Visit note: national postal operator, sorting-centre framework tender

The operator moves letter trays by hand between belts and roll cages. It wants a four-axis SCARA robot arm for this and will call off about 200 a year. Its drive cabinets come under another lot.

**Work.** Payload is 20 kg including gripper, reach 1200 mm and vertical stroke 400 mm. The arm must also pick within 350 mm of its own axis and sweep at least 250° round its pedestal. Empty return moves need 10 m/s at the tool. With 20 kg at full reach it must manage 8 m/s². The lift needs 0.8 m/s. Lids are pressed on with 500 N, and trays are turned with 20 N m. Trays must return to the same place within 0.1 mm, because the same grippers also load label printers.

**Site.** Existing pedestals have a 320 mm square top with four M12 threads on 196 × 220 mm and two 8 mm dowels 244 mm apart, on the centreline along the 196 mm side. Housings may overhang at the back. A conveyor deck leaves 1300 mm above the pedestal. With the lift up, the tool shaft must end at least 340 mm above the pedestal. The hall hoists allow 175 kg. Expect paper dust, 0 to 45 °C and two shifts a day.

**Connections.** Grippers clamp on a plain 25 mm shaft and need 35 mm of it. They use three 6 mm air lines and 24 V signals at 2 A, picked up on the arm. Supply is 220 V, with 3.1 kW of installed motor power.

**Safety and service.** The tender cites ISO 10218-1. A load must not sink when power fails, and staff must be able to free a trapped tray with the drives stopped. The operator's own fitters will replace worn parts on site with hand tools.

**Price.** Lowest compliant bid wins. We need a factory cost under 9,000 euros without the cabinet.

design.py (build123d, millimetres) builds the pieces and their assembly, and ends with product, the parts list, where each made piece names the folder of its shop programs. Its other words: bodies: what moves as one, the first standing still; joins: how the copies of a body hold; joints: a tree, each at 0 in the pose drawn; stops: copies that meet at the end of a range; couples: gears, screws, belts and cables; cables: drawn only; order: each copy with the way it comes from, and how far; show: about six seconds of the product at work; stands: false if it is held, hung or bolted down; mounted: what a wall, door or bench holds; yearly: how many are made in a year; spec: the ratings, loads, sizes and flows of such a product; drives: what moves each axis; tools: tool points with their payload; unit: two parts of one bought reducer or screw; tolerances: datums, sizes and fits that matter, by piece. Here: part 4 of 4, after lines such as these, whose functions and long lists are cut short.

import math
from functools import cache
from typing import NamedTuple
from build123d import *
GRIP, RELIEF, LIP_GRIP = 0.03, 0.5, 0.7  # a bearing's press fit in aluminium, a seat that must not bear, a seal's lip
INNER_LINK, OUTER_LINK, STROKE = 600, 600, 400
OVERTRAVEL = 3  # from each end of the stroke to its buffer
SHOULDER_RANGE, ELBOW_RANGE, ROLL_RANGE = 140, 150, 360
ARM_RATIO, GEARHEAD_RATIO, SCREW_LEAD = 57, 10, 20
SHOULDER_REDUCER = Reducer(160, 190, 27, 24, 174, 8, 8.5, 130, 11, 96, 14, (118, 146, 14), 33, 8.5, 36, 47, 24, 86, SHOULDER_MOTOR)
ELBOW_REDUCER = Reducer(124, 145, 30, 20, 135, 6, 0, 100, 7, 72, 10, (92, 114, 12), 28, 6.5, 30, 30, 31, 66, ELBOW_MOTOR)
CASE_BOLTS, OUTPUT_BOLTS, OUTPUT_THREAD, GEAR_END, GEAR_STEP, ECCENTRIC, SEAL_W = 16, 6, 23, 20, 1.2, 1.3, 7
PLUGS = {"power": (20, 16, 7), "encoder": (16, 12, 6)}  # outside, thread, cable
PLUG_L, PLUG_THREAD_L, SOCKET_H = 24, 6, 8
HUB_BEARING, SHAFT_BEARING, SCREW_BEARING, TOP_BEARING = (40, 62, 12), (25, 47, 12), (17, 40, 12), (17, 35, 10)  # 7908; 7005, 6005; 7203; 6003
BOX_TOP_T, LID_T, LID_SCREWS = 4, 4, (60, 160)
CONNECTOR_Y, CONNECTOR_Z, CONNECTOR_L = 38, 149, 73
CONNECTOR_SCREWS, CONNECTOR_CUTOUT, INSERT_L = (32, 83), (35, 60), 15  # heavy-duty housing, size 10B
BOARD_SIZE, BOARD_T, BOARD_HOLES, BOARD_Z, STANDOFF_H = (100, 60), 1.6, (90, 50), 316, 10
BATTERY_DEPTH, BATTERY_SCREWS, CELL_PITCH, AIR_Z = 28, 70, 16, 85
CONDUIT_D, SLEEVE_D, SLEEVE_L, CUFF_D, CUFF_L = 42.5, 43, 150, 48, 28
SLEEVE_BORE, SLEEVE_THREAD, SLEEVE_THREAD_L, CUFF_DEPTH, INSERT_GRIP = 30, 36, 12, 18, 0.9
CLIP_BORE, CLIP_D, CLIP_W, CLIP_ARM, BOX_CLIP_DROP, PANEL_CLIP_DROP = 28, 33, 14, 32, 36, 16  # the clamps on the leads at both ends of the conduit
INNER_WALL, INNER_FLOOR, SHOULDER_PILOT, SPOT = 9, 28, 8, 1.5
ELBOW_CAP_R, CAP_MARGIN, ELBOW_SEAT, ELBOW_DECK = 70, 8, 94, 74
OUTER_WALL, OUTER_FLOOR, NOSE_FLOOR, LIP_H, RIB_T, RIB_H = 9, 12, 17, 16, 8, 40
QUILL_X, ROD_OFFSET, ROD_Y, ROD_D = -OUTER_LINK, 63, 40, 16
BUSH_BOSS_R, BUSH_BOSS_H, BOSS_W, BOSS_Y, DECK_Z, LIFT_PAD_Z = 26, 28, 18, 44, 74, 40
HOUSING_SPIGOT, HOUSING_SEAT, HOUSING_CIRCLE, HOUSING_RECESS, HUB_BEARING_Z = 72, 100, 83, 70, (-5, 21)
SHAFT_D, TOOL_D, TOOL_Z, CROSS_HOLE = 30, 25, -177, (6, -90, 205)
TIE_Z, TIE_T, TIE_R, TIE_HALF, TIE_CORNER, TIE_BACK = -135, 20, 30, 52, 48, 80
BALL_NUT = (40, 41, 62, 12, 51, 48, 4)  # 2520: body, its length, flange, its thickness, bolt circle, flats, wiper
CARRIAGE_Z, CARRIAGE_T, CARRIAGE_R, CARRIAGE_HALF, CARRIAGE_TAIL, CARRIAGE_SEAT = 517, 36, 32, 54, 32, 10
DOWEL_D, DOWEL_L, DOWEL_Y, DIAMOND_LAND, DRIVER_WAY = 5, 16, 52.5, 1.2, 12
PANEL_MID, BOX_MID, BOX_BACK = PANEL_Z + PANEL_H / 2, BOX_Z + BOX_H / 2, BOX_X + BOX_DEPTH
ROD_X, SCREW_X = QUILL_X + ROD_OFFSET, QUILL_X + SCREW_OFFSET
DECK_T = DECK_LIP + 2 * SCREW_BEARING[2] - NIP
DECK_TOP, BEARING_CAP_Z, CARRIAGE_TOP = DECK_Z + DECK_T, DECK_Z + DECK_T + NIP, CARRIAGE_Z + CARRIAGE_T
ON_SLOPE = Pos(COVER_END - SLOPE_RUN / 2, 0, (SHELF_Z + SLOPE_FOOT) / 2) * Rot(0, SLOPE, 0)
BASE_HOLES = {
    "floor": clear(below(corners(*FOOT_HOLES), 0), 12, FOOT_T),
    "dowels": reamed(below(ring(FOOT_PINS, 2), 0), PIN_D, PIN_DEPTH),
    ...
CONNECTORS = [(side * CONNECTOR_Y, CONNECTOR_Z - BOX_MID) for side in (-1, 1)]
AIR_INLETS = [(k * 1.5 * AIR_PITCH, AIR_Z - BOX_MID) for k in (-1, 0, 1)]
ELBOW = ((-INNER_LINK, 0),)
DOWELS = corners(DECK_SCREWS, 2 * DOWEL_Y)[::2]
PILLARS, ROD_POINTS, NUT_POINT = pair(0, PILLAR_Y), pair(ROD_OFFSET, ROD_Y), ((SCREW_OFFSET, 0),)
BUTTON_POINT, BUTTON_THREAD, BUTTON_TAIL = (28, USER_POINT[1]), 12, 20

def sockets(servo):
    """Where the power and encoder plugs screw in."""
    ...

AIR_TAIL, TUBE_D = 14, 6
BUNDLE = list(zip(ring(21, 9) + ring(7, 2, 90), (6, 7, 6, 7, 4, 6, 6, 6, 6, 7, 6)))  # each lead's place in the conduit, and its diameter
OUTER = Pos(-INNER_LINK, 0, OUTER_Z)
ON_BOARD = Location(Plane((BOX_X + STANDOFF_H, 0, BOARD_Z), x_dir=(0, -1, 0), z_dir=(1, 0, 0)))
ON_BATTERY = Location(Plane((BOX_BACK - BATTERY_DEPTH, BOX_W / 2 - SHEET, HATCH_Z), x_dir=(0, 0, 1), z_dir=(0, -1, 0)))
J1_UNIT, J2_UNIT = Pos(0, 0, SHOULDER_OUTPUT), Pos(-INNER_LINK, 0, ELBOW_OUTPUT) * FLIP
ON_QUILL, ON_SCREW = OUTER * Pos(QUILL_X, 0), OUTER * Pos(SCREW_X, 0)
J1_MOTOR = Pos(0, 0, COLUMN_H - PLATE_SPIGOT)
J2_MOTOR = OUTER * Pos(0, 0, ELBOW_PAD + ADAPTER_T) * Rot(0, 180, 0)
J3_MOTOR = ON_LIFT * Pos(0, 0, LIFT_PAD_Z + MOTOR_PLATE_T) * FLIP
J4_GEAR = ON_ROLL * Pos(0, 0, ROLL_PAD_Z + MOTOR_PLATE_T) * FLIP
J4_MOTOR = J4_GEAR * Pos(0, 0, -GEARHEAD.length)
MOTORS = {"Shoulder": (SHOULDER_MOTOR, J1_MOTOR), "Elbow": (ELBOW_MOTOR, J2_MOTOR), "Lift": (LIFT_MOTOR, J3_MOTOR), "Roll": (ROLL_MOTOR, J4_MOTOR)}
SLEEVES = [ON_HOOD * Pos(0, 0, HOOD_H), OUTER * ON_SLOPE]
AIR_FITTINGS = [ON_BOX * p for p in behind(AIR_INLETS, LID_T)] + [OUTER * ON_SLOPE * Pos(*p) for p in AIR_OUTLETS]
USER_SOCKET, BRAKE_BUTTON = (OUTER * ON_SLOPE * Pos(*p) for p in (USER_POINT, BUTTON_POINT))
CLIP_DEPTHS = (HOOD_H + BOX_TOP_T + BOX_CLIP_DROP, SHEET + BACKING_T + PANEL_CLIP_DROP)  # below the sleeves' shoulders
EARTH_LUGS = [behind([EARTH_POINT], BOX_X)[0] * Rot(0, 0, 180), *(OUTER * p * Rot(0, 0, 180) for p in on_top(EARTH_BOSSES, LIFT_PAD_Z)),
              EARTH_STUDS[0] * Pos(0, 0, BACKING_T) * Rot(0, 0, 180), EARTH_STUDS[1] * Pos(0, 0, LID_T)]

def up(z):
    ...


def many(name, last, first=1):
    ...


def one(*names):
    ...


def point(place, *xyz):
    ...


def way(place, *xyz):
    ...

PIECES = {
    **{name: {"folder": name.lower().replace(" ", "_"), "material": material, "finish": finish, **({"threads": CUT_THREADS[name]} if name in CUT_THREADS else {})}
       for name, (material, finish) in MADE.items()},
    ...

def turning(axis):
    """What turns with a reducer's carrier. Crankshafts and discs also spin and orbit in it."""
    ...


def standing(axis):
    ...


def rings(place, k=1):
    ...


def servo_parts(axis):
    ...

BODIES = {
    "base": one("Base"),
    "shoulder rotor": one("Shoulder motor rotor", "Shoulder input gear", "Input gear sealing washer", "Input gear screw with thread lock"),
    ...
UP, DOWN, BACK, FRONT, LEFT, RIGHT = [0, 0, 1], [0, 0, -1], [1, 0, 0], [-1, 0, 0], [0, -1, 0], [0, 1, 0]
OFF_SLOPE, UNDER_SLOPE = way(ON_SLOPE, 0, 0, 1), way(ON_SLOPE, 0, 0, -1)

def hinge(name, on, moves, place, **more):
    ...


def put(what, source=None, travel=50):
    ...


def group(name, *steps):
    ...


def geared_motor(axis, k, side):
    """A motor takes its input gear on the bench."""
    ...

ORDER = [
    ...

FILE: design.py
    group("lift", put("@lift frame"), put("@carriage", UP, 580), put("Bearing locknut-1", DOWN, 80), put("Lift pulley flange-1", DOWN), put("Screw key-1", BACK, 20), put("Lift pulley-1", DOWN),
          put("Pulley locknut-1", DOWN), put("@top plate", UP), put(many("Pillar head screw with thread lock", 2), UP), put(rings("Top"), UP)),
    group("lift drive", put("Lift motor plate-1"), put([*servo_parts("Lift"), "Lift brake-1"], UP), put(many("Lift motor screw", 4), UP, 190), put("Lift drive pulley-1", DOWN), put("Pulley set screw with thread lock-1", FRONT, 20),
          put("Lift belt-1", DOWN), put("Lift drive flange-1", DOWN), put("Drive flange screw with thread lock-1", DOWN)),
    group("roll drive", put("Roll motor plate-1"), put(one("Roll gearhead case", "Roll gearhead output", "Roll gearhead input"), UP), put(many("Gearhead screw", 8), UP, 80), put(servo_parts("Roll"), UP),
          put(many("Roll motor screw", 4), UP, 150), put("Roll drive pulley-1", DOWN), put(many("Drive pulley screw with thread lock", 4), DOWN),
          *({"put": [plug], "path": [[0, 0, -12], [0, side * 60, 0]]} for plug, side in (("Power plug-4", 1), ("Encoder plug-4", -1)))),
    group("elbow adapter", put("Elbow motor adapter-1"), put("Elbow input seal-1", DOWN), put("Adapter O-ring-1", DOWN)),
    geared_motor("Elbow", 2, DOWN),
    group("elbow reducer", put([*standing("Elbow"), *turning("Elbow")]), put("Elbow O-ring-1", UP), put("Carrier O-ring-2", DOWN)),
    group("tie plate", put("Tie plate-1"), put(rings("Tie"), DOWN), put("Tie circlip-1", DOWN)),
    group("outer arm", put("Outer arm-1"), put("Elbow stop post-1", DOWN), put("Stop screw-2", DOWN, 80), put("Grease plug with thread sealant-4", UP, 100), put(one("Lift base dowel", "Lift base diamond pin"), UP, 70),
          put(many("Linear bushing", 2), DOWN), put("@spline housing", DOWN, 100), put(many("Housing screw", 6), DOWN), put("@lift drive", UP, 130),
          {"put": ["Roll belt-1"], "in_place": "opened"},  # laid slack over the pulley's flange, in the open tray
          put("@lift", UP, 130), put(many("Lift base screw", 4), UP, 540),
          put(one("Spline shaft", "Spline nut"), DOWN, 620), put(many("Spline nut screw with thread lock", 6), DOWN), put("Shaft locknut-1", UP), put("Housing cap-1", DOWN, 170), put(many("Housing cap screw", 6), DOWN),
          put(many("Guide rod", 2), DOWN, 560), put(many("Rod head screw", 2), UP), put(many("Bushing screw with thread lock", 8), DOWN), put("@tie plate", DOWN, 80), put(many("Rod foot screw", 2), DOWN),
          put("@roll drive", UP, 100), put(many("Motor plate washer", 8), UP), put(many("Motor plate screw", 8), UP),
          put("@elbow reducer", DOWN, 80), put(many("Elbow case screw", CASE_BOLTS), DOWN),
          put("@elbow adapter", UP, 100), put(many("Adapter screw", 4), UP, 90), put("@elbow motor", UP, 130), put(many("Elbow motor screw", 4), UP, 150)),
    put("@outer arm", UP, 60), put(many("Elbow carrier screw", OUTPUT_BOLTS), DOWN, 120), put("Elbow cap-1", DOWN), put(many("Arm cap screw", 10, 7), DOWN),
    put(one("Power plug", "Encoder plug"), BACK, 60), put([*many("Power plug", 3, 2), *many("Encoder plug", 3, 2)], FRONT, 12),
    put("Earth lug-1", BACK), put("Earth screw with thread lock-1", BACK), put(many("Earth lug", 3, 2), UP, 90), put(many("Earth screw with thread lock", 3, 2), UP, 90),
    put(many("Board standoff", 4), BACK), put("Encoder board-1", BACK), put(many("Board screw", 4), BACK),
    group("box top", put("Rear box top-1"), put("Box clamp tab-1", DOWN)),
    group("rear box", put("Rear box-1"), *({"put": many("Box nut", 2 * k + 2, 2 * k + 1), "path": [[-20, 0, 0], [0, (1 - k) * 30, 0], [-110, 0, 0]]} for k in (0, 2)),
          put(many("Box nut", 4, 3), FRONT, 130), put("@box top", UP), put("Conduit box-1", UP), put(many("Conduit box screw with thread lock", 4), UP, 60),
          put("Conduit sleeve-1", UP), put("Conduit retainer-1", RIGHT), put("Cable sealing insert-1", DOWN, 60)),
    put("@rear box", BACK, 120), put(many("Rear box washer", 6), BACK, 130), put(many("Rear box screw with thread lock", 6), BACK, 130),
    {"put": ["Cable clamp-1"], "path": [[5, 0, 0], [0, 0, -10], [70, 0, 0]]}, put("Cable clamp screw with thread lock-1", BACK, 80),
    {"put": ["Battery holder-1", *many("Encoder battery cell", 2)], "path": [[0, -20, 0], [60, 0, 0]]}, put(many("Battery holder screw", 2), RIGHT),
    group("rear lid", put("Rear lid-1"), put("Earth stud-2", BACK), put("Earth lug-5", FRONT), put("Earth nut with thread lock-2", FRONT),
          put(one("Power connector", "Signal connector"), BACK), put(many("Connector screw", 8), BACK, 90), put(many("Air fitting", 3), BACK), put(many("Air fitting nut", 3), FRONT)),
    put("@rear lid", BACK), put(many("Lid screw with thread lock", 6), BACK), put("Battery hatch-1", BACK), put("Cover earthing washer-2", BACK), put(many("Hatch screw with thread lock", 4), BACK),
    group("backing plate", put("Backing plate-1"), put("Panel clamp tab-1", UNDER_SLOPE), put("Earth stud-1", OFF_SLOPE), put("Earth lug-4", UNDER_SLOPE), put("Earth nut with thread lock-1", UNDER_SLOPE)),
    group("entry panel", put("Entry panel-1"), put(many("Panel nut", 3), RIGHT, 15), put(many("Panel nut", 6, 4), LEFT, 15), put("Edge grommet-1", LEFT, 15), put("Edge grommet-2", RIGHT, 15),
          put("@backing plate", UNDER_SLOPE, 20), put([*one("User socket", "Brake release button"), "Conduit sleeve-2", *many("Air fitting", 6, 4)], OFF_SLOPE), put("Conduit retainer-2", RIGHT),
          put([*one("Sleeve nut", "User socket nut", "Button nut"), *many("Air fitting nut", 6, 4)], UNDER_SLOPE, 30), put("Cable sealing insert-2", UNDER_SLOPE, 30),
          put("Cable clamp-2", UNDER_SLOPE, 30), put("Cable clamp screw with thread lock-2", way(ON_SLOPE, 1, 0, 0), 20)),
    put("@entry panel", UP, 480), put(many("Entry panel screw with thread lock", 2), BACK),
    group("tall cover", put("Tall cover-1"), put("Tall cover top-1", UP)),
    put("@tall cover", UP, 500), put("Cover earthing washer-3", RIGHT), put(many("Tall cover screw with thread lock", 5), LEFT), put(many("Tall cover screw with thread lock", 10, 6), RIGHT), put(many("Cover spacer", 3), UP),
    group("elbow cover", put("Elbow cover-1"), put("Elbow cover top-1", UP), put("Elbow cover foot-1", RIGHT), put("Elbow cover foot-2", LEFT)),
    put("@elbow cover", BACK, 400), put("Cover earthing washer-4", UP), put(many("Elbow cover screw with thread lock", 3), UP), put(many("Cover foot screw with thread lock", 2), UP),
    put("Service panel-1", FRONT), put("Cover earthing washer-1", way(BASE_HOLES["panel"].places[-1], 0, 0, 1)),
    *(put(many("Service panel screw with thread lock", first + 2, first), way(BASE_HOLES["panel"].places[first], 0, 0, 1)) for first in (1, 4)),
]

# The conduit's arch, from the base's sleeve to the arm's: body, x, z, and its slope from upright toward the tool.
# It stands free between its sleeves and swivels in them; its points are tied to the link beneath
ARCH = [("base", 126, 793, 27), ("inner arm", -150, 1003, 68), ("inner arm", -466, 1058, 90), ("outer arm", -726, 1003, 116)]


def on(body, place, xyz=(0, 0, 0), heading=(0, 0, 1)):
    return [body, point(place, *xyz), way(place, *heading)]


def arch(u=0.0, y=0.0):
    return [on(body, Pos(x, 0, z) * Rot(0, -lean, 0), (u, y, 0)) for body, x, z, lean in ARCH]


def through_conduit(u, y):
    """A lead's way from the clamp in the rear box to the one behind the entry panel; u and y place it in the bundle."""
    first, last = (-depth - CLIP_W / 2 for depth in CLIP_DEPTHS)
    return [on("base", SLEEVES[0], (u, y, first)), on("base", SLEEVES[0], (u, y, SLEEVE_L)), *arch(u, y),
            on("outer arm", SLEEVES[1], (-u, y, SLEEVE_L), DOWN), on("outer arm", SLEEVES[1], (-u, y, last), DOWN)]


def in_arm(xyz, heading):
    return on("outer arm", OUTER, xyz, heading)


def in_box(xyz, heading):
    return on("base", Location(), xyz, heading)


def at_plug(axis, kind):
    servo, place = MOTORS[axis]
    return on("base" if axis == "Shoulder" else "outer arm", place * sockets(servo)[kind], (0, 0, PLUG_L), DOWN)


def from_connector(k, u, v):
    return in_box((BOX_BACK + LID_T - INSERT_L, CONNECTORS[k][0] + u, CONNECTOR_Z + v), FRONT)


def from_board(u, v):
    return on("base", ON_BOARD, (u, v, BOARD_T))


def cable(d, finish, *stations):
    return {"d": d, "finish": finish, "through": list(stations)}


# Supply. The cabinet holds the breaker, the four drives, the fused 5 V and 24 V supplies and the stop circuit.
#   A stop brakes all axes under control, then cuts the drives' power and drops the brake; if the mains fail, the drives short the motors' windings.
#   Motor rail, 220 V three-phase from each drive, by the Power connector (16 A a pole), in 0.75 mm2 cable with an earth core:
#     shoulder 5.5 A (16.5 peak), elbow 4.2 A (12.6), lift 4.2 A (12.6), roll 3.6 A (10.8), each to its Power plug.
#   Brake rail, 24 V 0.5 A from the lift drive's brake relay, as a pair in the lift motor's cable.
#   Release rail, 24 V 0.5 A that a stop leaves on, as a pair in the user cable, from the User socket through the Brake release button to the brake's pins in the lift's Power plug.
#   Encoder rail, 5 V 0.6 A in all with an RS-485 pair for each, by the Signal connector to J5 of the Encoder board, and from its J1 to J4 to the Encoder plugs.
#     The screens run from the plugs' shells through the board to the Signal connector's, and are earthed by the board's standoffs.
#   Backup rail, 3.6 V 0.4 mA from the battery at J6 (or a new one at J7), through diodes to J1 to J4.
#   User lines, 24 V 2 A, from the Signal connector to the User socket; three air tubes, 8 bar, from the lid to the entry panel.
#   Earth runs from the Power connector to the lugs on base and outer arm, and from these on to the studs of lid and entry panel; serrated washers bond the rear box and the covers.
POWER_D, ENCODER_D = PLUGS["power"][2], PLUGS["encoder"][2]
BOARD_SOCKETS = {"J1": (-30, 20), "J2": (-10, 20), "J3": (10, 20), "J4": (30, 20), "J5": (0, -19), "J6": (-36, -16), "J7": (-26, -16)}
POWER, SIGNAL, AIR, EARTH = "orange rubber", "green rubber", "blue plastic", "yellow plastic"


def slack(start, y):
    """A loop that hangs in the rear box, so that the lid comes a hand's width off with its leads on."""
    _, (_, v, z), _ = start
    return [start, in_box((186, v, z - 34), DOWN), in_box((160, (v + y) / 2, z - 62), (-52, y - v, 0)), in_box((134, y, z - 34), UP)]


def lead(finish, slot, first, *rest):
    """From the rear box through the conduit, and on inside the outer arm."""
    (u, y), d = BUNDLE[slot]
    return cable(d, finish, *first, *through_conduit(u, y), *rest)


def from_lid(finish, slot, start, *rest):
    y = BUNDLE[slot][0][1]
    return lead(finish, slot, [*slack(start, start[1][1] / 2 + y), in_box((150, y, 240), (0.2, 0, 1))], *rest)


def past_lift_motor(side, z):
    return [in_arm((-365, side * 26, z + 32), (0.1, side * 0.5, -1)), in_arm((-318, side * 48, z), BACK), in_arm((-222, side * 48, z), BACK)]


def to_slope(slot, place):
    """A half turn from the clamp back to a fitting in the same panel."""
    (u, y), (x, v, _), depth = BUNDLE[slot][0], point((OUTER * ON_SLOPE).inverse() * place), CLIP_DEPTHS[1] + CLIP_W / 2
    return [on("outer arm", OUTER * ON_SLOPE, ((x - u) / 2, (v + y) / 2, -depth - 22), (x + u, v - y, 0)), on("outer arm", place, (0, 0, -depth)), on("outer arm", place, (0, 0, -AIR_TAIL))]


def at_lug(k, heading):
    return on("base" if k in (0, 4) else "outer arm", EARTH_LUGS[k], (17, 0, 2.5), heading)


CABLES = [
    cable(CONDUIT_D, "black plastic", on("base", SLEEVES[0], (0, 0, SLEEVE_L - CUFF_DEPTH)), on("base", SLEEVES[0], (0, 0, SLEEVE_L)), *arch(),
          on("outer arm", SLEEVES[1], (0, 0, SLEEVE_L), DOWN), on("outer arm", SLEEVES[1], (0, 0, SLEEVE_L - CUFF_DEPTH), DOWN)),
    cable(POWER_D, POWER, *slack(from_connector(0, 8, -5), -20), at_plug("Shoulder", "power")),
    cable(ENCODER_D, SIGNAL, from_board(*BOARD_SOCKETS["J1"]), in_box((160, 24, 245), DOWN), at_plug("Shoulder", "encoder")),
    from_lid(POWER, 3, from_connector(0, -8, 20), *past_lift_motor(1, 170), at_plug("Elbow", "power")),
    lead(SIGNAL, 5, [from_board(*BOARD_SOCKETS["J2"])], *past_lift_motor(-1, 170), at_plug("Elbow", "encoder")),
    from_lid(POWER, 9, from_connector(0, -8, 5), in_arm((-366, 3, 185), DOWN), at_plug("Lift", "power")),
    lead(SIGNAL, 0, [from_board(*BOARD_SOCKETS["J3"])], in_arm((-372, 0, 228), DOWN), at_plug("Lift", "encoder")),
    from_lid(POWER, 1, from_connector(0, 8, 20), in_arm((-368, 26, 200), (0, 0.3, -1)), in_arm((-389, 42, 170), FRONT), at_plug("Roll", "power")),
    lead(SIGNAL, 10, [from_board(*BOARD_SOCKETS["J4"])], in_arm((-367, -22, 208), (0, -0.4, -1)), in_arm((-389, -42, 178), FRONT), at_plug("Roll", "encoder")),
    from_lid("grey rubber", 2, from_connector(1, 0, 5), *to_slope(2, USER_SOCKET)),
    *(lead(AIR, slot, [on("base", AIR_FITTINGS[k], (0, 0, -AIR_TAIL), DOWN), in_box((148, AIR_INLETS[k][0], 150), UP)], *to_slope(slot, AIR_FITTINGS[k + 3])) for k, slot in enumerate((8, 7, 6))),
    from_lid(EARTH, 4, from_connector(0, -8, -15), *past_lift_motor(1, 150), in_arm((-190, 12, 90), (0, -0.5, -1)), at_lug(1, FRONT)),
    cable(4, EARTH, at_lug(3, BACK), in_arm((-362, -36, 232), DOWN), in_arm((-340, -46, 160), (0.6, 0, -1)), in_arm((-305, -47, 140), BACK), in_arm((-222, -47, 140), BACK),
          in_arm((-150, -14, 80), (0.5, 0.3, -1)), at_lug(2, FRONT)),
    cable(4, EARTH, from_connector(0, 8, -15), in_box((185, -20, 190), UP), in_box((160, 10, 235), (-1, 1, 0)), in_box((135, 40, 190), DOWN), at_lug(0, FRONT)),
    cable(4, EARTH, at_lug(4, BACK), in_box((198, 10, 110), DOWN), in_box((172, 30, 60), (-1, 0.5, 0)), in_box((150, 48, 130), UP), in_box((135, 44, 152), FRONT), at_lug(0, FRONT)),
    cable(8, SIGNAL, *slack(from_connector(1, 0, 20), 56), in_box((156, 22, 290), (0.1, -0.3, 1)), on("base", ON_BOARD, (*BOARD_SOCKETS["J5"], BOARD_T), DOWN)),
    *(cable(1.5, f"{colour} plastic", on("base", ON_BATTERY, (x + 20, CELL_PITCH + 1, 10), RIGHT), on("base", ON_BOARD * Pos(x, 0), (*BOARD_SOCKETS["J6"], BOARD_T), DOWN))
      for colour, x in (("red", -1), ("black", 1))),
    cable(3, "grey rubber", on("outer arm", USER_SOCKET, (3, 0, -AIR_TAIL), DOWN), on("outer arm", USER_SOCKET, (BUTTON_POINT[0] / 2, 0, -BUTTON_TAIL - 12), BACK), on("outer arm", BRAKE_BUTTON, (-2, 0, -BUTTON_TAIL))),
    cable(3, "grey rubber", on("outer arm", BRAKE_BUTTON, (2, 0, -BUTTON_TAIL), DOWN), in_arm((-352, 30, 180), (0, -0.4, -1)), at_plug("Lift", "power")),
]

# The bores that keep the joints' axes, and the lift's shaft, rods and screw, parallel and in their places: the zone, then each one's point, height and diameter.
CLOSE_BORES = {
    "Inner arm": (0.2, [(ELBOW[0], ELBOW_SEAT + 3, ELBOW_REDUCER.nose)]),  # the links' lengths are measured on each robot and stored in its controller
    "Outer arm": (0.04, [((SCREW_X + x, y), DECK_Z - 4, DOWEL_D) for x, y in DOWELS]),
    "Lift base": (0.03, [((0, 0), DECK_T / 2, SCREW_BEARING[1]), *((p, 4, DOWEL_D) for p in DOWELS)]),
    "Carriage": (0.03, [((0, 0), 6, SHAFT_BEARING[1] - GRIP), (NUT_POINT[0], CARRIAGE_T / 2, BALL_NUT[0]), *((p, 5, ROD_D) for p in ROD_POINTS)]),
    "Tie plate": (0.03, [((0, 0), 11, SHAFT_BEARING[1]), *((p, TIE_T - 2, ROD_D) for p in ROD_POINTS)]),
}
# The inner arm is measured from its seat on the shoulder reducer, the outer arm from its underside and the quill's bore.
DATUMS = {"Inner arm": [[SHOULDER_REDUCER.output_circle / 2, 0, SHOULDER_PILOT], [SHOULDER_REDUCER.nose / 2, 0, SHOULDER_PILOT / 2]],
          "Outer arm": [[SCREW_X, 0, 0], [QUILL_X + HOUSING_SPIGOT / 2, 0, NOSE_FLOOR / 2]]}

product = {
    "name": "Four-axis SCARA robot arm, 1200 mm reach, 20 kg payload",
    "yearly": 200,
    "pieces": PIECES,
    "bodies": BODIES,
    "joins": [["Tall cover-1", "Tall cover top-1", "weld"], ["Elbow cover-1", "Elbow cover top-1", "weld"], ["Rear box-1", "Rear box top-1", "weld"],  # TIG corner seams, dressed flush
              ["Box clamp tab-1", "Rear box top-1", "weld"], ["Panel clamp tab-1", "Backing plate-1", "weld"], *([foot, "Elbow cover-1", "weld"] for foot in many("Elbow cover foot", 2)),
              *([nut, "Rear box-1", "press"] for nut in many("Box nut", 6)), *([nut, "Entry panel-1", "press"] for nut in many("Panel nut", 6)),
              ["Earth stud-1", "Backing plate-1", "press"], ["Earth stud-2", "Rear lid-1", "press"], *([strip, "Entry panel-1", "glue"] for strip in many("Edge grommet", 2)),
              ["Shoulder input seal-1", "Shoulder plate-1", "press"], ["Elbow input seal-1", "Elbow motor adapter-1", "press"],
              *([f"Cable sealing insert-{k}", f"Conduit sleeve-{k}", "press"] for k in (1, 2)), *([f"Conduit retainer-{k}", f"Conduit sleeve-{k}", "snap"] for k in (1, 2)),
              *([pin, "Outer arm-1", "press"] for pin in one("Lift base dowel", "Lift base diamond pin")), ["Lift buffer-1", "Bearing cap-1", "glue"], ["Lift buffer-2", "Lift top plate-1", "glue"],
              *([f"Hub bearing {part} ring-{k}", seat, "press"] for part, seat in (("inner", "Spline hub-1"), ("outer", "Spline housing-1")) for k in (1, 2)),
              *([f"Carriage bearing outer ring-{k}", "Carriage-1", "press"] for k in (1, 2)),
              ["Top bearing inner ring-1", "Ball screw-1", "press"], ["Tie bearing inner ring-1", "Spline shaft-1", "press"]],
    "joints": [
        hinge("shoulder", "base", "inner arm", J1_UNIT, range=[-SHOULDER_RANGE, SHOULDER_RANGE]),
        hinge("elbow", "inner arm", "outer arm", J2_UNIT, range=[-ELBOW_RANGE, ELBOW_RANGE]),
        {"name": "lift", "type": "slide", "on": "outer arm", "moves": "carriage", "at": point(ON_QUILL), "axis": UP, "range": [-STROKE - OVERTRAVEL, OVERTRAVEL]},  # from buffer to buffer; the controller keeps to the stroke
        hinge("roll", "carriage", "shaft", ON_QUILL * up(CARRIAGE_Z), range=[-ROLL_RANGE, ROLL_RANGE]),
        hinge("shoulder rotor", "base", "shoulder rotor", J1_MOTOR), hinge("elbow rotor", "outer arm", "elbow rotor", J2_MOTOR),
        hinge("lift screw", "outer arm", "lift screw", ON_SCREW * up(DECK_TOP)), hinge("lift rotor", "outer arm", "lift rotor", J3_MOTOR),
        hinge("hub", "outer arm", "hub", ON_QUILL), hinge("roll gear", "outer arm", "roll gear", J4_GEAR), hinge("roll rotor", "outer arm", "roll rotor", J4_MOTOR),
    ],
    "stops": [{"joint": "lift", "at": OVERTRAVEL, "between": ["Ball nut-1", "Lift buffer-2"]}, {"joint": "lift", "at": -STROKE - OVERTRAVEL, "between": ["Ball nut-1", "Lift buffer-1"]}],
    "couples": [
        {"follows": "shoulder rotor", "drive": "shoulder", "ratio": ARM_RATIO, "between": one("Shoulder input gear", "Shoulder reducer carrier"), "unit": True},
        {"follows": "elbow rotor", "drive": "elbow", "ratio": -ARM_RATIO, "between": one("Elbow input gear", "Elbow reducer carrier"), "unit": True},
        {"follows": "lift screw", "drive": "lift", "ratio": -360 / SCREW_LEAD, "between": one("Ball screw", "Ball nut"), "unit": True},
        {"follows": "lift rotor", "drive": "lift screw", "between": one("Lift drive pulley", "Lift pulley"), "belt": "Lift belt-1"},
        {"follows": "hub", "drive": "roll", "ratio": 1, "between": one("Spline nut", "Spline shaft")},  # no gear: the shaft slides in the ball spline's nut and turns with it
        {"follows": "roll gear", "drive": "hub", "between": one("Roll drive pulley", "Roll pulley"), "belt": "Roll belt-1"},
        {"follows": "roll rotor", "drive": "roll gear", "ratio": GEARHEAD_RATIO, "between": one("Roll gearhead input", "Roll gearhead output"), "unit": True},
    ],
    # The speeds are peaks, reached unloaded. The controller lowers them with payload, reach and stroke: 20 kg is swung at no more than 10 m/s2,
    # which tilts the spline nut by 106 N m at full stroke and the shoulder's bearings by less than 1000 N m.
    "drives": [
        {"joint": "shoulder", "by": one("Shoulder motor stator", "Shoulder motor rotor"), "rated": 230, "peak": 690, "speed": 380},
        {"joint": "elbow", "by": one("Elbow motor stator", "Elbow motor rotor"), "rated": 115, "peak": 345, "speed": 420},
        {"joint": "lift", "by": one("Lift motor stator", "Lift motor rotor"), "rated": 670, "peak": 2000, "speed": 1000, "brake": True},
        {"joint": "roll", "by": one("Roll motor stator", "Roll motor rotor"), "rated": 25, "peak": 29, "speed": 1200},  # the drive's torque limit; the belt's teeth bear 47 N m at full speed
    ],
    "tools": [{"on": "Spline shaft-1", "at": point(ON_QUILL, 0, 0, TOOL_Z), "payload_kg": 20}],
    "cables": CABLES,
    "order": ORDER,
    "show": [{"move": {"shoulder": 45, "elbow": 50}, "seconds": 1}, {"move": {"lift": -300}, "seconds": 0.6}, {"move": {"lift": 0}, "seconds": 0.6},
             {"move": {"shoulder": -30, "elbow": -105, "roll": 270}, "seconds": 1.6}, {"move": {"lift": -340}, "seconds": 0.6}, {"move": {"lift": 0}, "seconds": 0.6},
             {"move": {"shoulder": 0, "elbow": 0, "roll": 0}, "seconds": 1.2}],
    "tolerances": {name: {"general": "ISO 2768-mK", **({"datums": DATUMS[name]} if name in DATUMS else {}),
                          "features": [{"at": [x, y, z], "d": d, "size": "H7", "position": zone} for (x, y), z, d in features]} for name, (zone, features) in CLOSE_BORES.items()},
    "stands": False, "mounted": ["Base-1"],
    "spec": {"grams": 155000, "volts": 220, "watts": 3100, "ambient": 45, "celsius": [0, 45],
             "loads": [{"on": "Spline shaft-1", "newtons": 500, "way": UP, "at": point(ON_QUILL, 0, 0, TOOL_Z)}, {"joint": "roll", "newton_metres": 20}]},
}
